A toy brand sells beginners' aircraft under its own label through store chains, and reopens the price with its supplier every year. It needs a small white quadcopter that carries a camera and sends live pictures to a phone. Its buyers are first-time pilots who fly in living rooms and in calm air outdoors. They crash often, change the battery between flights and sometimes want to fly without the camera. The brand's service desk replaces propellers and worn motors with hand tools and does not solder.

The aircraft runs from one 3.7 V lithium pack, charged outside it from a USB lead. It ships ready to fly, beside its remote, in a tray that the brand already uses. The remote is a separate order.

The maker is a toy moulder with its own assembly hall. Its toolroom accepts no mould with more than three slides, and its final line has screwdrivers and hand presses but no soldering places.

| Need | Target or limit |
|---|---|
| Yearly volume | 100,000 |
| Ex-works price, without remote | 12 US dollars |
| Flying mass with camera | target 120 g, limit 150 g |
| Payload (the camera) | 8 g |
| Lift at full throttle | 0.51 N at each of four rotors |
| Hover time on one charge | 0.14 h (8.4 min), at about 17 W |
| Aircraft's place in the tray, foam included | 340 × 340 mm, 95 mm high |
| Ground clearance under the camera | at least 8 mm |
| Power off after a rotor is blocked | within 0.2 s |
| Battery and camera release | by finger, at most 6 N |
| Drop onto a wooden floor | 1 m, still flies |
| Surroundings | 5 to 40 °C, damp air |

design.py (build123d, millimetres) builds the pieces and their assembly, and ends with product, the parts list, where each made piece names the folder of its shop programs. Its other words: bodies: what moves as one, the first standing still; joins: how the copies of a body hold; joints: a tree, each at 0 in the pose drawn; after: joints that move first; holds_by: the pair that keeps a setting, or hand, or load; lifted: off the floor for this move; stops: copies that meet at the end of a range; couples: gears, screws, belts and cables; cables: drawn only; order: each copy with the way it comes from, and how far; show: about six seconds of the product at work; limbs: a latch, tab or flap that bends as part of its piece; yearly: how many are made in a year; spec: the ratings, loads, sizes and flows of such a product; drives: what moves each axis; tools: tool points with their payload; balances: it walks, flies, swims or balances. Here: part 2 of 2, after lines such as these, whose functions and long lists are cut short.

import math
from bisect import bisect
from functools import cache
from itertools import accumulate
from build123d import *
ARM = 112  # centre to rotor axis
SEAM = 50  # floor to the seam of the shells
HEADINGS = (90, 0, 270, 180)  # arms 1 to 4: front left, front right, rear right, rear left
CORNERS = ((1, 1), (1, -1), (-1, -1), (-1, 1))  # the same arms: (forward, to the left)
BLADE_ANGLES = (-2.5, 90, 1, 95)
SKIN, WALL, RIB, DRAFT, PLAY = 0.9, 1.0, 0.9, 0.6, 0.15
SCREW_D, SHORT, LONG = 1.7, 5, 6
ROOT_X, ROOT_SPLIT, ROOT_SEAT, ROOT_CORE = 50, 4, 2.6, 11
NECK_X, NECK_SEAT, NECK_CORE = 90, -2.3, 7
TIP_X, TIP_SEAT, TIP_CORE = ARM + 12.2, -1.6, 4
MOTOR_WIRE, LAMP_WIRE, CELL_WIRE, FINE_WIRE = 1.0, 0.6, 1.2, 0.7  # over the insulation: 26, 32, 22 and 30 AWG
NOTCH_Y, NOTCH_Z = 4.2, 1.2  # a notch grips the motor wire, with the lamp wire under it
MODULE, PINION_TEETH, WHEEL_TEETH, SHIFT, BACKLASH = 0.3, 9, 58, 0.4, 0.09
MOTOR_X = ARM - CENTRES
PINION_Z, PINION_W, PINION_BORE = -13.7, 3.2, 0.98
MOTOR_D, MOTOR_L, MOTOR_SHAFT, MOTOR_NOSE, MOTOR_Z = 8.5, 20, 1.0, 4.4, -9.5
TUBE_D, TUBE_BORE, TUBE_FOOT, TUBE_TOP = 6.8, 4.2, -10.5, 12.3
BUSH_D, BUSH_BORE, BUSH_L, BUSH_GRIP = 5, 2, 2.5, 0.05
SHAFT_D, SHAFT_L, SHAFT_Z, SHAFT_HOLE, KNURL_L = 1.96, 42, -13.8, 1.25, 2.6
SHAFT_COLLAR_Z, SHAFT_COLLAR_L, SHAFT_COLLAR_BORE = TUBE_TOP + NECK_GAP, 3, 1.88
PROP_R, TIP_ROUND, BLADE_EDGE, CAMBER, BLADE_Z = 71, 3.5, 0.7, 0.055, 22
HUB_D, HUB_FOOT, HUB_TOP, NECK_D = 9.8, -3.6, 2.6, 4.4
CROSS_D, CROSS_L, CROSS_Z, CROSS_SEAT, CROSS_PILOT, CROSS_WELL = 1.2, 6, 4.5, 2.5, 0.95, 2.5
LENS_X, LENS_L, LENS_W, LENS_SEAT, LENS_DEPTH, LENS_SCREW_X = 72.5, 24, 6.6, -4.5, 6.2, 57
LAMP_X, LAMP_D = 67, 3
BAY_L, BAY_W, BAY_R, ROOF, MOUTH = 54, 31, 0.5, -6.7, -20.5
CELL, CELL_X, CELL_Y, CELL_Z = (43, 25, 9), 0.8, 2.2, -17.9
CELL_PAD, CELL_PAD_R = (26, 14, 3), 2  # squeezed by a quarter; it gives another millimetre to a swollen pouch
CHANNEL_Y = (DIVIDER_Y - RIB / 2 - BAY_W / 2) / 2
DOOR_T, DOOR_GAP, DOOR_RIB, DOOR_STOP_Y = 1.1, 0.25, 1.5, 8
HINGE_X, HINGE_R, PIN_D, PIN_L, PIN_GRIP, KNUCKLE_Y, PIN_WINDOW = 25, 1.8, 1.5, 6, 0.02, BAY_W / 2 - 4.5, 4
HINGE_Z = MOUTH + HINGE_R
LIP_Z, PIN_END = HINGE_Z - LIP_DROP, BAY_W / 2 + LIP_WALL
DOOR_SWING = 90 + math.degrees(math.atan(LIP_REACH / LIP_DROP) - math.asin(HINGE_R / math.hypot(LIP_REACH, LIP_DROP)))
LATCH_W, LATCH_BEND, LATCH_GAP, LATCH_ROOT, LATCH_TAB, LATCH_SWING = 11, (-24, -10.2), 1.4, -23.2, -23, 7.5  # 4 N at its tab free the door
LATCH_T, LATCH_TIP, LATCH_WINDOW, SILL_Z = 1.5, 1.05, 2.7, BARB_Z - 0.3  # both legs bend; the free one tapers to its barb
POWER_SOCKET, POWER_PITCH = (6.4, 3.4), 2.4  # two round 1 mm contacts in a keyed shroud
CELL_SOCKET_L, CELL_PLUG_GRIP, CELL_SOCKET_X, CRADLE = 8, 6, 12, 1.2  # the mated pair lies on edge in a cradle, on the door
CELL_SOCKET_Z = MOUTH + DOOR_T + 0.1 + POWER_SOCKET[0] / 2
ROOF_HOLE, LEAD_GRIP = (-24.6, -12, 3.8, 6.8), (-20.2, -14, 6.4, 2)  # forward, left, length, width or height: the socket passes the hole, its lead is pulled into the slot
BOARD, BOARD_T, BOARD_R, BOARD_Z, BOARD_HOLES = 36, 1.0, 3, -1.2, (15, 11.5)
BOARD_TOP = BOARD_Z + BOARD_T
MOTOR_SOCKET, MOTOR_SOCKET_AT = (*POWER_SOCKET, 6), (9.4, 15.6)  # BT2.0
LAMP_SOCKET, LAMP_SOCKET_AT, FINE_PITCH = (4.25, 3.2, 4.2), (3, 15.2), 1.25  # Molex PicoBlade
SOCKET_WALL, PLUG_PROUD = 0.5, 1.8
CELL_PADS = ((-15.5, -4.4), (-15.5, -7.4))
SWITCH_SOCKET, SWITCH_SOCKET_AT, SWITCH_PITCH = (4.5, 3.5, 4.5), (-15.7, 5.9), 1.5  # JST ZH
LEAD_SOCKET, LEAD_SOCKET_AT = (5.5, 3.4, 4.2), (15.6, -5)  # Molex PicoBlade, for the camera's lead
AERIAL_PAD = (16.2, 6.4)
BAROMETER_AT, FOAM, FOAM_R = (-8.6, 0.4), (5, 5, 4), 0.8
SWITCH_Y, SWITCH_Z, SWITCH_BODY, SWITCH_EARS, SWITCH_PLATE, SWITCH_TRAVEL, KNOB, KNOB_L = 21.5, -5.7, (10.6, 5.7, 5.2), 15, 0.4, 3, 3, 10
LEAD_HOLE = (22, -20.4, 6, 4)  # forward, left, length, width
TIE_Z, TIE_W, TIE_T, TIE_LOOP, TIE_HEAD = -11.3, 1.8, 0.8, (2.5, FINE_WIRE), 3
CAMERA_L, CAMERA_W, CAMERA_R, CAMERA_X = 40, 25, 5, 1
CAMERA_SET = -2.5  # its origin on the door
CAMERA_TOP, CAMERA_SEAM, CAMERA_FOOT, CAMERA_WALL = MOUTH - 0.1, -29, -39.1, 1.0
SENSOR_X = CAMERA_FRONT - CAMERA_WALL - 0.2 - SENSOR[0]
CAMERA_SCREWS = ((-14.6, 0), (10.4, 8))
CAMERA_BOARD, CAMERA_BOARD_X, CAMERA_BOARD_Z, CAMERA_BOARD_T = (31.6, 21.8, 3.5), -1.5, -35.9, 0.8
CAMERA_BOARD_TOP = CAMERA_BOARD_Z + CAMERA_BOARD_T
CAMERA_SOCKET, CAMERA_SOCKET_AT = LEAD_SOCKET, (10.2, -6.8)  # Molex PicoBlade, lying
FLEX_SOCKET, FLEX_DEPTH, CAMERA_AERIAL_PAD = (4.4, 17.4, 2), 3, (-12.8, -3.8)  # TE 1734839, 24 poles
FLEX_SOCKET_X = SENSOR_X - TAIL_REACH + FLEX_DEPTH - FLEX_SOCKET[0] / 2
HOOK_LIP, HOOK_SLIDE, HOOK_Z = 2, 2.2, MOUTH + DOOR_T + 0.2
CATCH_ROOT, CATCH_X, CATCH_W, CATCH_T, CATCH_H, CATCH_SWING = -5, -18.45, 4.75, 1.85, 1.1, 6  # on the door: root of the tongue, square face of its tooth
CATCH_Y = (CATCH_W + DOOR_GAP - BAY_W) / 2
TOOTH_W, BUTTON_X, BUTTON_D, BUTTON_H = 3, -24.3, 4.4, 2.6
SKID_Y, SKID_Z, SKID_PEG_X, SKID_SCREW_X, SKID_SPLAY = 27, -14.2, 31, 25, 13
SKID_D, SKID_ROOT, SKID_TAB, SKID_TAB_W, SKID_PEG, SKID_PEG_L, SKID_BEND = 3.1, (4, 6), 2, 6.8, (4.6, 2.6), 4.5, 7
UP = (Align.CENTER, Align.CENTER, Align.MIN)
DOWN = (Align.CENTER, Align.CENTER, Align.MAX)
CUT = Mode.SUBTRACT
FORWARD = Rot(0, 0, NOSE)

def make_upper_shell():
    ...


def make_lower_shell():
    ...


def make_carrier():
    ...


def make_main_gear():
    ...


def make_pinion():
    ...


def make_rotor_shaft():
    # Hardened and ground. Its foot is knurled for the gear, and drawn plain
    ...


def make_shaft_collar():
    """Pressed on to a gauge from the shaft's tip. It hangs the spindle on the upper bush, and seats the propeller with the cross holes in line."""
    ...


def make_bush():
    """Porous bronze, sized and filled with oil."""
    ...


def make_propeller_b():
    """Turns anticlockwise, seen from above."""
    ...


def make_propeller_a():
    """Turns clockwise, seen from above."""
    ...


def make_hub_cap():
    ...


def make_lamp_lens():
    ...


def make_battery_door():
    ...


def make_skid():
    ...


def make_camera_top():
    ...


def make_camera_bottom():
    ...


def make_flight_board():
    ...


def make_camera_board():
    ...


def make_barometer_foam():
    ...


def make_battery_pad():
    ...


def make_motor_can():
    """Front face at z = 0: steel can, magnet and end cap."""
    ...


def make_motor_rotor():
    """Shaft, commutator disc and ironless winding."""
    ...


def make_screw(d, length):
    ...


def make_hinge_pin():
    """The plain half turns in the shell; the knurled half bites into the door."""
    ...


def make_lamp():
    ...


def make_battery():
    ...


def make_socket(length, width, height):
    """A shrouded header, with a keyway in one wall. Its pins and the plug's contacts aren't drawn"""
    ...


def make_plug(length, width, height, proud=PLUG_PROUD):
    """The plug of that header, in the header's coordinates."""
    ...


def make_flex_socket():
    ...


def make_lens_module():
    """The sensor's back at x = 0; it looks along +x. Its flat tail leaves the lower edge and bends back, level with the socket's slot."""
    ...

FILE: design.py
def make_cable_tie():
    """Drawn tight round the camera's lead, where it leaves the shell: head to one side, cut tail beyond it."""
    length, width = TIE_LOOP
    with BuildPart() as tie:
        with BuildSketch():
            SlotOverall(length + 2 * TIE_T, width + 2 * TIE_T)
            with Locations((0, -width / 2)):
                Rectangle(TIE_HEAD, TIE_HEAD, align=(Align.CENTER, Align.MAX))
                Rectangle(TIE_T, TIE_HEAD + 2, align=(Align.CENTER, Align.MAX))
            SlotOverall(length, width, mode=CUT)
        extrude(amount=TIE_W)
    return tie.part


def make_switch_body():
    length, width, height = SWITCH_BODY
    with BuildPart() as body:
        with BuildSketch():
            RectangleRounded(SWITCH_EARS + 4.5, width, 1)
            with GridLocations(SWITCH_EARS, 1, 2, 1):
                Circle(1, mode=CUT)
        extrude(amount=SWITCH_PLATE)
        Box(length, width, height, align=UP)
        Box(KNOB + SWITCH_TRAVEL, KNOB + 0.1, 1, align=UP, mode=CUT)
        with Locations((0, 0, 1)):
            Box(length - 1, width - 1, 2, align=UP, mode=CUT)
        with Locations((0, 0, height)), GridLocations(3, 1, 3, 1):
            Box(0.5, 1.4, 2.5, align=UP)
    return body.part


def make_switch_knob():
    with BuildPart() as knob:
        with Locations((0, 0, 1.05)):
            Box(KNOB, KNOB, KNOB_L + 1.05, align=DOWN)
            Box(KNOB + 3, SWITCH_BODY[1] - 1.1, 1.9, align=UP)
    return knob.part


# Places
BODY = Pos(0, 0, SEAM)
HULL = BODY * FORWARD
MOUNT = HULL * Pos(CAMERA_SET, 0)
ARMS = [BODY * Rot(0, 0, heading) for heading in HEADINGS]
ROTORS = [Pos((arm * Pos(ARM, 0)).position) * Rot(0, 0, angle) for arm, angle in zip(ARMS, BLADE_ANGLES)]
FLIP = Rot(180, 0, 0)
MOTOR_SOCKETS = [HULL * Pos(i * MOTOR_SOCKET_AT[0], j * MOTOR_SOCKET_AT[1], BOARD_TOP) * Rot(0, 0, 90 - 90 * j) for i, j in CORNERS]
LAMP_SOCKETS = [HULL * Pos(i * LAMP_SOCKET_AT[0], j * LAMP_SOCKET_AT[1], BOARD_TOP) * Rot(0, 0, 90 - 90 * j) for i, j in CORNERS]
SWITCH_PLUG = HULL * Pos(*SWITCH_SOCKET_AT, BOARD_TOP) * Rot(0, 0, 90)
LEAD_PLUG = HULL * Pos(*LEAD_SOCKET_AT, BOARD_TOP) * Rot(0, 0, -90)
CELL_SOCKET = HULL * Pos(CELL_SOCKET_X, CHANNEL_Y, CELL_SOCKET_Z) * Rot(0, -90, 0)
CAMERA_PLUG = MOUNT * Pos(*CAMERA_SOCKET_AT, CAMERA_BOARD_TOP + CAMERA_SOCKET[1] / 2) * Rot(90, 0, 0)
SKIDS = [HULL * Rot(0, 0, turn) * Pos(0, SKID_Y, SKID_Z) for turn in (0, 180)]


def at(place, *point):
    return tuple((place * Pos(*point)).position)


def way(place, *direction):
    return tuple(Vector(at(place, *direction)) - place.position)


def lead(d, colour, corners, first="frame", moving=0):
    """A wire along straight runs between corners, with bends of a little over three diameters or wider. Its last points may ride on the door."""
    points, r = [Vector(c) for c in corners], 3.25 * d
    through = [(points[0], points[1] - points[0])]
    for a, b, c in zip(points, points[1:], points[2:]):
        come, go = (b - a).normalized(), (c - b).normalized()
        turn = math.radians(come.get_angle(go))
        reach = max(r * math.tan(turn / 2), min((b - a).length, (c - b).length) / 2 - 0.2)
        through += [(b - come * reach, come), (b + go * reach, go)]
    through.append((points[-1], points[-1] - points[-2]))
    through = [t for t, after in zip(through, through[1:]) if (after[0] - t[0]).length > 0.5 or t is through[0]] + through[-1:]
    bodies = [first] * (len(through) - moving) + ["door"] * moving
    return {"d": d, "finish": f"{colour} plastic", "through": [[body, tuple(p), tuple(w.normalized())] for body, (p, w) in zip(bodies, through)]}


def arm_leads(k):
    """The motor pair and the lamp pair of an arm, plus before minus: one wire of each pair passes on each side of the bosses."""
    arm, leads, motor_top, lamp_top = ARMS[k], [], MOTOR_Z + MOTOR_L, LENS_SEAT + WALL + 5
    low, high, over = NOTCH_Z + LAMP_WIRE / 2 + 0.05, NOTCH_Z + LAMP_WIRE + MOTOR_WIRE / 2 + 0.1, motor_top + 3.25 * MOTOR_WIRE
    for side, colour, lamp_colour in zip((1, -1), MOTOR_LEADS[SENSE[k]], ("red", "black")):
        pole, y = -side / 2, side * NOTCH_Y
        plug = (MOTOR_SOCKETS[k], pole * POWER_PITCH, 0)
        leads.append(lead(MOTOR_WIRE, colour, [
            at(*plug, MOTOR_SOCKET[2] + PLUG_PROUD), at(*plug, 12), at(arm, 30, y, 11), at(arm, ROOT_X - 8, y, high), at(arm, ROOT_X + 8, y, high),
            at(arm, NECK_X - 6, side * 3.4, 5), at(arm, MOTOR_X - 4.1, side * 2.6, 5), at(arm, MOTOR_X - 4.1, side * 2.6, over),
            at(arm, MOTOR_X + 2.3, side * 1.2, over), at(arm, MOTOR_X + 2.3, side * 1.2, motor_top)]))
        plug = (LAMP_SOCKETS[k], pole * FINE_PITCH, 0)
        leads.append(lead(LAMP_WIRE, lamp_colour, [
            at(*plug, LAMP_SOCKET[2] + PLUG_PROUD), at(*plug, 13.6), at(arm, 27, y / 2, 12), at(arm, ROOT_X - 10, y, low), at(arm, ROOT_X + 6, y, low),
            at(arm, LAMP_X, side * 1.25, lamp_top + 3), at(arm, LAMP_X, side * 1.25, lamp_top)]))
    return leads


def battery_leads():
    """The aircraft's lead is 60 mm long below the roof and the cell's 30: the pair is plugged outside the bay, then laid in the channel beside the cell."""
    leads, (grip_x, grip_y, _, _), tail = [], LEAD_GRIP, CELL_X - CELL[0] / 2
    for side, colour, spot in zip((1, -1), ("red", "black"), CELL_PADS):
        step, pole = side * (CELL_WIRE + 0.05) / 2, (CELL_SOCKET, side * POWER_PITCH / 2, 0)
        x, top, turn, low = grip_x - 0.6 - step, ROOF - 1.35 - step, 23.4 - step, MOUTH + DOOR_T + 1.65 + step
        leads.append(lead(CELL_WIRE, colour, [
            at(HULL, *spot, BOARD_TOP), at(HULL, *spot, 4.6 + step), at(HULL, x, grip_y, 4.6 + step), at(HULL, x, grip_y, top), at(HULL, -4, CHANNEL_Y - 0.4, top),
            at(HULL, turn, CHANNEL_Y, top), at(HULL, turn, CHANNEL_Y, low), at(*pole, 0)]))
        leads.append(lead(CELL_WIRE, colour, [
            at(*pole, CELL_SOCKET_L + CELL_PLUG_GRIP), at(*pole, CELL_SOCKET_L + CELL_PLUG_GRIP + 6), at(HULL, tail - 4.1, CHANNEL_Y - 1, CELL_Z + 2.6 + 1.2 * step),
            at(HULL, tail - 4.1, -6.6, CELL_Z + 4.2 + 1.2 * step), at(HULL, tail, -6.6, CELL_Z + 4.2 + 1.2 * step)]))
    return leads


def body_leads():
    leads = battery_leads()
    for n in (1, 0):  # the forward and the middle pin, which the knob joins when it is pushed forward
        end, plug = (n * SWITCH_TRAVEL, SWITCH_Y, SWITCH_Z + SWITCH_BODY[2] + 2.5), (SWITCH_PLUG, (n - 0.5) * SWITCH_PITCH, 0)
        leads.append(lead(FINE_WIRE, "yellow", [
            at(*plug, SWITCH_SOCKET[2] + PLUG_PROUD), at(*plug, 10 + n), at(HULL, -17 - 1.5 * n, 21 + n, 7), at(HULL, *end[:2], 6 + 1.5 * n), at(HULL, *end)]))
    for n, colour in zip((1, 0, -1), ("red", "black", "yellow")):  # a plug at each end; its bight lies beside the camera and follows the door
        (x, y), start, plug = (LEAD_HOLE[0] + n * 0.9, LEAD_HOLE[1]), (LEAD_PLUG, -n * FINE_PITCH, 0), (CAMERA_PLUG, n * FINE_PITCH, 0)
        leads.append(lead(FINE_WIRE, colour, [
            at(*start, LEAD_SOCKET[2] + PLUG_PROUD), at(*start, 9.5), at(HULL, x, y, 7), at(HULL, x, y, -24), at(HULL, x + 1, y - 1, CAMERA_FOOT + 3 - n),
            at(*plug, 14 - n), at(*plug, CAMERA_SOCKET[2] + PLUG_PROUD)], moving=3))
        leads[-1]["through"].insert(5, ["frame", at(HULL, x, y, TIE_Z + TIE_W / 2), BENEATH])  # in the cable tie, on its straight run down
    leads.append(lead(LAMP_WIRE, "white", [at(HULL, *AERIAL_PAD, BOARD_TOP), at(HULL, *AERIAL_PAD, 3), at(HULL, 24, 10, 4), at(HULL, 35, 25, 5)]))
    leads.append(lead(LAMP_WIRE, "white", [at(MOUNT, *CAMERA_AERIAL_PAD, CAMERA_BOARD_TOP), at(MOUNT, *CAMERA_AERIAL_PAD, CAMERA_TOP - 4), at(MOUNT, 9, -8, CAMERA_TOP - 4)], first="door"))
    return leads


def copies(name, count=4):
    return [f"{name}-{k + 1}" for k in range(count)]


def made(name, material, finish, **more):
    return {name: {"folder": name.lower().replace(" ", "_"), "material": material, "finish": finish, **more}}


def put(names, direction=None, travel=30):
    names = [names] if isinstance(names, str) else names
    return {"put": names, "from": direction, "travel": travel} if direction else {"put": names}


FOUR = range(1, 5)
OVER, BENEATH = (0, 0, 1), (0, 0, -1)
AHEAD, ASTERN, LEFT, RIGHT = way(FORWARD, 1, 0, 0), way(FORWARD, -1, 0, 0), way(FORWARD, 0, 1, 0), way(FORWARD, 0, -1, 0)
PROPELLERS = ("Propeller A-1", "Propeller B-1", "Propeller A-2", "Propeller B-2")
LAMPS = (*copies("Front lamp", 2), *copies("Rear lamp", 2))
SENSE = (-1, 1, -1, 1)  # of the rotors, seen from above: 1 is anticlockwise
# A motor stands shaft down and turns against its rotor, so from its shaft end it shows the same sense as the rotor from above.
MOTOR_LEADS = {-1: ("red", "blue"), 1: ("white", "black")}  # plus and minus of the clockwise motor, and of the anticlockwise one
CANS = ("Motor can-1", "Reverse motor can-1", "Motor can-2", "Reverse motor can-2")
ARMATURES = ("Motor rotor-1", "Reverse motor rotor-1", "Motor rotor-2", "Reverse motor rotor-2")
CAMERA = ["Camera top-1", "Camera bottom-1", "Camera board-1", "Lens module-1", "Flex socket-1", "Camera socket-1", "Camera plug-1", *copies("Camera screw", 2)]
MOTOR = "coreless brushed motor 8520 with knurled shaft, 3.7 V 2.2 A, 17000 rpm/V, 0.5 ohm, 33000 rpm loaded"
CLOCKWISE, ANTICLOCKWISE = f"{MOTOR}, clockwise (red plus, blue minus)", f"{MOTOR}, anticlockwise (white plus, black minus)"
SWITCH = "slide switch SS12F15, 0.5 A"
WHITE = "white plastic"


def spin(turns, seconds, shares=(1, 1, 1, 1)):
    return {"move": {f"rotor {k}": 360 * turns * share for k, share in zip(FOUR, shares)}, "seconds": seconds, "steady": True}


product = {
    "name": "Toy camera quadcopter",
    "yearly": 100000,
    "pieces": {
        **made("Upper shell", "ABS", WHITE), **made("Lower shell", "ABS", WHITE), **made("Battery door", "ABS", WHITE),
        **made("Carrier", "PA6-GF30", WHITE), **made("Main gear", "acetal (POM)", WHITE), **made("Pinion", "PA6", WHITE),
        **made("Rotor shaft", "stainless steel 420", "stainless steel"), **made("Bush", "sintered bronze", "bronze"), **made("Shaft collar", "acetal (POM)", WHITE),
        **made("Propeller A", "PP", WHITE), **made("Propeller B", "PP", WHITE), **made("Hub cap", "ABS", "chrome"),
        **made("Lamp lens", "PS", "clear"), **made("Skid", "PA6", WHITE),
        **made("Camera top", "ABS", WHITE), **made("Camera bottom", "ABS", WHITE),
        **made("Flight board", "FR4", "red"), **made("Camera board", "FR4", "green"), **made("Barometer foam", "foam", "black foam"), **made("Battery pad", "foam", "black foam"),
        "Motor can": {"bought": CLOCKWISE, "finish": "nickel steel", "material": "steel", "grams": 4.2},
        "Motor rotor": {"bought": CLOCKWISE, "finish": "copper", "material": "steel", "grams": 0.7},
        "Reverse motor can": {"bought": ANTICLOCKWISE, "finish": "nickel steel", "material": "steel", "grams": 4.2},
        "Reverse motor rotor": {"bought": ANTICLOCKWISE, "finish": "copper", "material": "steel", "grams": 0.7},
        "Battery": {"bought": "lithium polymer battery 902540, 3.7 V 750 mAh 25C, with protection board and thermistor", "finish": "aluminium", "grams": 18},
        "Battery socket": {"bought": "battery socket A30 for leads, 2 poles, 15 A, 30 A in bursts", "finish": WHITE, "material": "PA6", "grams": 0.3},
        "Battery plug": {"bought": "battery plug A30, 2 poles, 15 A, 30 A in bursts", "finish": WHITE, "material": "PA6", "grams": 0.3},
        "Motor socket": {"bought": "socket BT2.0 for boards, 2 poles, 9 A", "finish": WHITE, "material": "PA6", "grams": 0.2},
        "Motor plug": {"bought": "plug BT2.0, 2 poles, 9 A", "finish": WHITE, "material": "PA6", "grams": 0.2},
        "Switch socket": {"bought": "socket JST ZH B2B-ZR, 1 A", "finish": WHITE, "material": "PA6", "grams": 0.07},
        "Switch plug": {"bought": "plug JST ZHR-2, 1 A", "finish": WHITE, "material": "PA6", "grams": 0.04},
        "Camera lead socket": {"bought": "socket Molex PicoBlade 53047-0310, 1 A", "finish": WHITE, "material": "PA6", "grams": 0.07},
        "Lamp socket": {"bought": "socket Molex PicoBlade 53047-0210, 1 A", "finish": WHITE, "material": "PA6", "grams": 0.05},
        "Lamp plug": {"bought": "plug Molex PicoBlade 51021-0200, 1 A", "finish": WHITE, "material": "PA6", "grams": 0.04},
        "Camera socket": {"bought": "socket Molex PicoBlade 53048-0310, 1 A", "finish": WHITE, "material": "PA6", "grams": 0.07},
        "Camera plug": {"bought": "plug Molex PicoBlade 51021-0300, 1 A", "finish": WHITE, "material": "PA6", "grams": 0.05},
        "Flex socket": {"bought": "FPC socket, 24 poles at 0.5 mm", "finish": "beige plastic", "material": "PA6", "grams": 0.2},
        "Lens module": {"bought": "camera sensor module OV2640 with lens and flexible tail, 2 megapixels", "finish": "black plastic", "grams": 0.7},
        "Switch body": {"bought": SWITCH, "finish": "nickel steel", "material": "steel", "grams": 0.7},
        "Switch knob": {"bought": SWITCH, "finish": "black plastic", "material": "PA6", "grams": 0.15},
        "Front lamp": {"bought": "LED 3", "finish": "red plastic"},
        "Rear lamp": {"bought": "LED 3", "finish": "green plastic"},
        "Cable tie": {"bought": "cable tie 1.8 x 60", "finish": WHITE, "material": "PA6", "grams": 0.05},
        "Hinge pin": {"bought": f"knurled hinge pin {PIN_D} x {PIN_L}", "finish": "nickel steel", "material": "steel", "grams": 0.08},
        **{name: {"bought": f"TAPPING {SCREW_D}x{LONG}"} for name in ("Shell screw", "Skid screw", "Camera screw")},
        **{name: {"bought": f"TAPPING {SCREW_D}x{SHORT}"} for name in ("Pod screw", "Board screw", "Lens screw", "Switch screw")},
        "Propeller screw": {"bought": f"TAPPING {CROSS_D}x{CROSS_L}"},
    },
    "bodies": {
        "frame": ["Lower shell-1"],
        **{f"rotor {k}": [f"Rotor shaft-{k}", f"Main gear-{k}", f"Shaft collar-{k}", PROPELLERS[k - 1], f"Propeller screw-{k}", f"Hub cap-{k}"] for k in FOUR},
        **{f"motor {k}": [ARMATURES[k - 1], f"Pinion-{k}"] for k in FOUR},
        "door": ["Battery door-1", *copies("Hinge pin", 2), *CAMERA],
        "knob": ["Switch knob-1"],
    },
    # The plugs hold by their contacts and a friction ramp, and pull off by hand
    # The barometer's foam is glued at two edges only, so that its port stays open. The battery pad is self-adhesive.
    # Bushes, motors and caps are pressed onto crush ribs; gears, pinions and hinge pins hold by knurls.
    # The carrier's glass-filled nylon opens by 0.025 when damp and 0.02 when warm, which leaves half of the motor's 0.09 of grip.
    "joins": [
        *[join for k in FOUR for join in (
            [f"Bush-{2 * k - 1}", f"Carrier-{k}", "press"], [f"Bush-{2 * k}", f"Carrier-{k}", "press"], [CANS[k - 1], f"Carrier-{k}", "press"],
            [f"Pinion-{k}", ARMATURES[k - 1], "press"], [f"Main gear-{k}", f"Rotor shaft-{k}", "press"], [f"Hub cap-{k}", PROPELLERS[k - 1], "press"],
            [f"Shaft collar-{k}", f"Rotor shaft-{k}", "press"], [LAMPS[k - 1], f"Lamp lens-{k}", "glue"],
            [f"Motor socket-{k}", "Flight board-1", "solder"], [f"Motor plug-{k}", f"Motor socket-{k}", "press"],
            [f"Lamp socket-{k}", "Flight board-1", "solder"], [f"Lamp plug-{k}", f"Lamp socket-{k}", "press"])],
        ["Barometer foam-1", "Flight board-1", "glue"], ["Battery pad-1", "Lower shell-1", "glue"], ["Battery plug-1", "Battery socket-1", "press"],
        ["Switch socket-1", "Flight board-1", "solder"], ["Switch plug-1", "Switch socket-1", "press"],
        ["Camera lead socket-1", "Flight board-1", "solder"], ["Camera plug-2", "Camera lead socket-1", "press"],
        ["Hinge pin-1", "Battery door-1", "press"], ["Hinge pin-2", "Battery door-1", "press"], ["Camera top-1", "Battery door-1", "snap"],
        ["Camera socket-1", "Camera board-1", "solder"], ["Flex socket-1", "Camera board-1", "solder"], ["Camera plug-1", "Camera socket-1", "press"],
    ],
    "joints": [
        *[{"name": f"rotor {k}", "type": "hinge", "on": "frame", "moves": f"rotor {k}", "at": at(ARMS[k - 1], ARM, 0, 0), "axis": (0, 0, SENSE[k - 1])} for k in FOUR],
        *[{"name": f"motor {k}", "type": "hinge", "on": "frame", "moves": f"motor {k}", "at": at(ARMS[k - 1], MOTOR_X, 0, 0), "axis": (0, 0, SENSE[k - 1])} for k in FOUR],
        {"name": "door", "type": "hinge", "on": "frame", "moves": "door", "at": at(HULL, HINGE_X, 0, HINGE_Z), "axis": RIGHT, "range": [0, round(DOOR_SWING, 1)],
         "after": {"latch": LATCH_SWING}, "holds_by": ["Battery door-1", "Lower shell-1"], "lifted": True},
        {"name": "switch", "type": "slide", "on": "frame", "moves": "knob", "at": at(HULL, 0, SWITCH_Y, SWITCH_Z), "axis": AHEAD, "range": [0, SWITCH_TRAVEL],
         "holds_by": ["Switch knob-1", "Switch body-1"]},
    ],
    "limbs": [{"name": "latch", "of": "Battery door-1", "box": [[-BAY_L / 2 - 2, -LATCH_W / 2 - 0.3, LATCH_TAB - 1], [LATCH_BEND[0] - 0.5, LATCH_W / 2 + 0.3, LATCH_BEND[1]]],
               "at": at(HULL, LATCH_BEND[0] - (LATCH_GAP + LATCH_T) / 2, 0, LATCH_BEND[1]), "axis": RIGHT, "range": [0, LATCH_SWING]},
              {"name": "camera catch", "of": "Battery door-1", "box": [[-BAY_L / 2, -BAY_W / 2, MOUTH - BUTTON_H - 1], [CATCH_ROOT, CATCH_Y + (CATCH_W + WALL) / 2, CELL_Z]],
               "at": at(HULL, CATCH_ROOT, CATCH_Y, MOUTH + CATCH_T / 2), "axis": LEFT, "range": [0, CATCH_SWING]}],
    "stops": [
        *[{"joint": "door", "at": end, "between": ["Battery door-1", "Lower shell-1"]} for end in (0, round(DOOR_SWING, 1))],
        *[{"joint": "switch", "at": end, "between": ["Switch knob-1", "Switch body-1"]} for end in (0, SWITCH_TRAVEL)],
    ],
    "couples": [{"follows": f"motor {k}", "drive": f"rotor {k}", "ratio": -WHEEL_TEETH / PINION_TEETH, "between": [f"Pinion-{k}", f"Main gear-{k}"]} for k in FOUR],
    # The cell gives 3.7 V behind 0.05 ohm; MOSFET, shunt, plug and wires add 0.07 ohm to each motor's 0.5.
    # A motor then gives 1.17 mN m at 2.2 A and full throttle, and 3.3 mN m at 6 A stalled, through 58:9 at 86%.
    # A rotor lifts 0.51 N at 5100 rpm. All four lift 1.5 times the 136 g as built, and 1.3 times on a worn cell (3.5 V behind 0.07 ohm); they hover at 4100 rpm.
    "drives": [{"joint": f"rotor {k}", "by": [CANS[k - 1], ARMATURES[k - 1]], "rated": 0.0065, "peak": 0.018, "speed": 30600, "brake": False} for k in FOUR],
    "tools": [{"on": "Battery door-1", "at": at(MOUNT, CAMERA_X, 0, MOUTH), "payload_kg": 0.008}],  # the camera itself is the payload
    "balances": True,
    # Rails. VBAT: the cell, 3.7 V, 4.7 A in hover and 9.3 A at full throttle, through the battery plug (15 A, 30 A in bursts) and two 22 AWG wires to J1.
    #     Four blocked motors ask 19 A, until they are cut. The pack's own board reads its thermistor, and opens on a short, on heat and when the cell is flat.
    #   VSW: VBAT through the resettable fuse F1 (0.75 A) and the slide switch (plug J2, yellow pair), 0.35 A, for the regulator, the lamps and the camera.
    #     No motor current passes the switch.
    #   +3V0: regulator U5, 40 mA, for the controller U1, gyro and accelerometer U2, barometer U3 and receiver U4 (white aerial, J4).
    # Motors 1 to 4: 2.2 A each from VBAT, 6 A blocked; low-side MOSFETs Q1 to Q4 (5 A, 20 A in pulses) with diodes D1 to D4, plugs J11 to J14 (9 A), a 26 AWG pair along each arm.
    #   Pin 1 of each plug is VBAT: red on the clockwise motors of arms 1 and 3, white on the anticlockwise motors of arms 2 and 4.
    #   Each MOSFET stands on a 10 milliohm shunt (R41 to R44) with an analogue input of its own. A blocked motor draws nearly three times
    #   what its throttle should, and the controller cuts all four within 0.1 s, in which the winding warms by 7 K and the wire by 1 K.
    # Lamps 1 to 4: 15 mA each from VSW, transistor Q5, plugs J21 to J24, a 32 AWG pair along each arm.
    # Camera: 0.25 A from VSW and a shutter line, three 30 AWG wires from plug J3 to its own plug. Its step-up converter and regulator hold 3.3 V down to 2.4 V at the plug.
    #   Its sensor hangs on the flat tail, and its WiFi has a white aerial.
    # There are no brakes or encoders. The switch or the remote's stop key leaves the gates pulled low, which cuts all four motors.
    "cables": [*[wire for k in range(4) for wire in arm_leads(k)], *body_leads()],
    # Motors, lamps and switch come to the line with their leads and plugs on, the camera's lead with its tie, and the flight board with the
    # battery lead, whose socket is dropped through the bay's roof. Nothing is soldered inside the shell.
    "order": [
        put("Lower shell-1"),
        put(copies("Lamp lens"), OVER), put(copies("Lens screw"), OVER), put(list(LAMPS), OVER),
        put(["Switch body-1", "Switch knob-1"], OVER), put(copies("Switch screw", 2), OVER), put("Cable tie-1", OVER),
        *[step for k in FOUR for step in (
            {"group": f"drive {k}", "steps": [
                put(f"Carrier-{k}"), put(f"Bush-{2 * k - 1}", BENEATH, 10), put(f"Bush-{2 * k}", OVER, 10),
                {"group": f"spindle {k}", "steps": [put(f"Rotor shaft-{k}"), put(f"Main gear-{k}", BENEATH, 10)]},
                put(f"@spindle {k}", BENEATH, 50), put(f"Shaft collar-{k}", OVER, 20),
                {"group": f"geared motor {k}", "steps": [put([CANS[k - 1], ARMATURES[k - 1]]), put(f"Pinion-{k}", BENEATH, 10)]},
                put(f"@geared motor {k}", OVER, 45)]},
            put(f"@drive {k}", OVER))],
        {"group": "flight board", "steps": [put("Flight board-1"), put([*copies("Motor socket"), *copies("Lamp socket"), "Switch socket-1", "Camera lead socket-1"], OVER, 10), put("Barometer foam-1", OVER, 10)]},
        put("@flight board", OVER), put(copies("Board screw"), OVER), put([*copies("Motor plug"), *copies("Lamp plug"), "Switch plug-1", "Camera plug-2"], OVER),
        put("Upper shell-1", OVER, 40), put([*copies("Shell screw", 8), *copies("Pod screw")], BENEATH),
        put(list(PROPELLERS), OVER),
        *[put(f"Propeller screw-{k}", way(ROTORS[k - 1], 0, 1, 0), 12) for k in FOUR],
        put(copies("Hub cap"), OVER, 15),
        put("Battery pad-1", BENEATH), put("Battery-1", BENEATH),
        {"group": "battery plugs", "steps": [put("Battery socket-1"), put("Battery plug-1", ASTERN, 10)]}, put("@battery plugs", BENEATH),
        put("Battery door-1", BENEATH), put("Hinge pin-1", LEFT, 9), put("Hinge pin-2", RIGHT, 9),
        {"group": "camera", "steps": [
            put("Camera bottom-1"),
            {"group": "camera board", "steps": [put("Camera board-1"), put(["Camera socket-1", "Flex socket-1"], OVER, 10), put("Lens module-1", AHEAD, 15)]},
            put("@camera board", OVER, 15), put("Camera top-1", OVER, 20), put(copies("Camera screw", 2), BENEATH, 12)]},
        {"put": ["@camera"], "path": [way(FORWARD, -HOOK_SLIDE, 0, 0), (0, 0, -15)]},
        put("Camera plug-1", RIGHT, 8),
        put(copies("Skid", 2), BENEATH, 15), put(copies("Skid screw"), BENEATH, 10),
    ],
    "show": [{"move": {"switch": SWITCH_TRAVEL}, "seconds": 0.4}, {"light": True, "seconds": 0.6}, spin(1, 1.2), spin(4, 1.6), spin(8, 1.5, (1.1, 0.9, 1.1, 0.9)), spin(12, 1.3)],
    "spec": {
        "grams": 120,
        "volts": 3.7, "watts": 17, "run_hours": 0.14,
        "loads": [{"on": name, "newtons": 0.51, "way": OVER, "at": at(rotor, 0, 0, BLADE_Z)} for name, rotor in zip(PROPELLERS, ROTORS)],
    },
}

if __name__ == "__main__":
    carrier, bush, shaft, gear, pinion = make_carrier(), make_bush(), make_rotor_shaft(), make_main_gear(), make_pinion()
    can, armature, cap, lens, lamp, skid, pin = make_motor_can(), make_motor_rotor(), make_hub_cap(), make_lamp_lens(), make_lamp(), make_skid(), make_hinge_pin()
    propeller_a, propeller_b, reverse_can, reverse_armature = make_propeller_a(), make_propeller_b(), make_motor_can(), make_motor_rotor()
    short, long, cross = make_screw(SCREW_D, SHORT), make_screw(SCREW_D, LONG), make_screw(CROSS_D, CROSS_L)
    motor_socket, motor_plug, lamp_socket, lamp_plug = make_socket(*MOTOR_SOCKET), make_plug(*MOTOR_SOCKET), make_socket(*LAMP_SOCKET), make_plug(*LAMP_SOCKET)
    collar, camera_plug = make_shaft_collar(), make_plug(*CAMERA_SOCKET)
    lamp_seat = Pos(LAMP_X, 0, LENS_SEAT + WALL + 1) * Rot(0, 0, 90) * FLIP
    assembly = Compound(children=[
        HULL * make_lower_shell(),  # Lower shell-1
        HULL * make_upper_shell(),  # Upper shell-1
        *[arm * Pos(x, 0, seat) * FLIP * long for arm in ARMS for x, seat in ((ROOT_X, ROOT_SEAT), (NECK_X, NECK_SEAT))],  # Shell screw
        *[arm * Pos(TIP_X, 0, TIP_SEAT) * FLIP * short for arm in ARMS],  # Pod screw
        *[arm * Pos(ARM, 0) * carrier for arm in ARMS],  # Carrier
        *[arm * Pos(ARM, 0, z) * bush for arm in ARMS for z in (TUBE_FOOT, TUBE_TOP - BUSH_L)],  # Bush
        *[arm * Pos(MOTOR_X, 0, MOTOR_Z) * can for arm in ARMS[0::2]],  # Motor can
        *[arm * Pos(MOTOR_X, 0, MOTOR_Z) * armature for arm in ARMS[0::2]],  # Motor rotor
        *[arm * Pos(MOTOR_X, 0, MOTOR_Z) * reverse_can for arm in ARMS[1::2]],  # Reverse motor can
        *[arm * Pos(MOTOR_X, 0, MOTOR_Z) * reverse_armature for arm in ARMS[1::2]],  # Reverse motor rotor
        *[arm * Pos(MOTOR_X, 0, PINION_Z) * pinion for arm in ARMS],  # Pinion
        *[arm * Pos(ARM, 0) * Rot(0, 0, 180 / WHEEL_TEETH) * gear for arm in ARMS],  # Main gear
        *[rotor * Pos(0, 0, SHAFT_Z) * shaft for rotor in ROTORS],  # Rotor shaft
        *[rotor * Pos(0, 0, SHAFT_COLLAR_Z) * collar for rotor in ROTORS],  # Shaft collar
        *[rotor * Pos(0, 0, BLADE_Z) * propeller_a for rotor in ROTORS[0::2]],  # Propeller A
        *[rotor * Pos(0, 0, BLADE_Z) * propeller_b for rotor in ROTORS[1::2]],  # Propeller B
        *[rotor * Pos(0, CROSS_SEAT, BLADE_Z + CROSS_Z) * Rot(-90, 0, 0) * cross for rotor in ROTORS],  # Propeller screw

        *[rotor * Pos(0, 0, BLADE_Z + HUB_TOP) * cap for rotor in ROTORS],  # Hub cap
        *[arm * Pos(LENS_X, 0, LENS_SEAT) * lens for arm in ARMS],  # Lamp lens
        *[arm * Pos(LENS_SCREW_X, 0, LENS_SEAT + WALL) * short for arm in ARMS],  # Lens screw
        *[arm * lamp_seat * lamp for arm in ARMS[:2]],  # Front lamp
        *[arm * lamp_seat * lamp for arm in ARMS[2:]],  # Rear lamp
        HULL * Pos(0, 0, BOARD_Z) * make_flight_board(),  # Flight board-1
        *[HULL * Pos(i * BOARD_HOLES[0], j * BOARD_HOLES[1], BOARD_TOP) * short for i, j in CORNERS],  # Board screw
        HULL * Pos(*BAROMETER_AT, BOARD_TOP) * make_barometer_foam(),  # Barometer foam-1
        *[place * motor_socket for place in MOTOR_SOCKETS],  # Motor socket
        *[place * motor_plug for place in MOTOR_SOCKETS],  # Motor plug
        *[place * lamp_socket for place in LAMP_SOCKETS],  # Lamp socket
        *[place * lamp_plug for place in LAMP_SOCKETS],  # Lamp plug
        SWITCH_PLUG * make_socket(*SWITCH_SOCKET),  # Switch socket-1
        SWITCH_PLUG * make_plug(*SWITCH_SOCKET),  # Switch plug-1
        LEAD_PLUG * make_socket(*LEAD_SOCKET),  # Camera lead socket-1
        HULL * Pos(0, SWITCH_Y, SWITCH_Z) * make_switch_body(),  # Switch body-1
        HULL * Pos(-SWITCH_TRAVEL / 2, SWITCH_Y, SWITCH_Z) * make_switch_knob(),  # Switch knob-1
        *[HULL * Pos(side * SWITCH_EARS / 2, SWITCH_Y, SWITCH_Z + SWITCH_PLATE) * short for side in (1, -1)],  # Switch screw
        HULL * Pos(*LEAD_HOLE[:2], TIE_Z) * make_cable_tie(),  # Cable tie-1
        CELL_SOCKET * make_socket(*POWER_SOCKET, CELL_SOCKET_L),  # Battery socket-1
        CELL_SOCKET * make_plug(*POWER_SOCKET, CELL_SOCKET_L, CELL_PLUG_GRIP),  # Battery plug-1
        HULL * Pos(CELL_X, CELL_Y, ROOF - CELL_PAD[2]) * make_battery_pad(),  # Battery pad-1
        HULL * Pos(CELL_X, CELL_Y, CELL_Z) * make_battery(),  # Battery-1
        HULL * make_battery_door(),  # Battery door-1
        *[HULL * Pos(HINGE_X, side * PIN_END, HINGE_Z) * Rot(side * 90, 0, 0) * pin for side in (1, -1)],  # Hinge pin
        MOUNT * make_camera_top(),  # Camera top-1
        MOUNT * make_camera_bottom(),  # Camera bottom-1
        MOUNT * Pos(0, 0, CAMERA_BOARD_Z) * make_camera_board(),  # Camera board-1
        MOUNT * Pos(SENSOR_X, 0, CAMERA_SEAM) * make_lens_module(),  # Lens module-1
        MOUNT * Pos(FLEX_SOCKET_X, 0, CAMERA_BOARD_TOP) * make_flex_socket(),  # Flex socket-1
        CAMERA_PLUG * make_socket(*CAMERA_SOCKET),  # Camera socket-1
        *[place * camera_plug for place in (CAMERA_PLUG, LEAD_PLUG)],  # Camera plug
        *[MOUNT * Pos(*spot, CAMERA_BOARD_Z - WALL) * FLIP * long for spot in CAMERA_SCREWS],  # Camera screw
        *[place * skid for place in SKIDS],  # Skid
        *[place * Pos(side * SKID_SCREW_X, 0, -SKID_TAB) * FLIP * long for place in SKIDS for side in (1, -1)],  # Skid screw
    ])
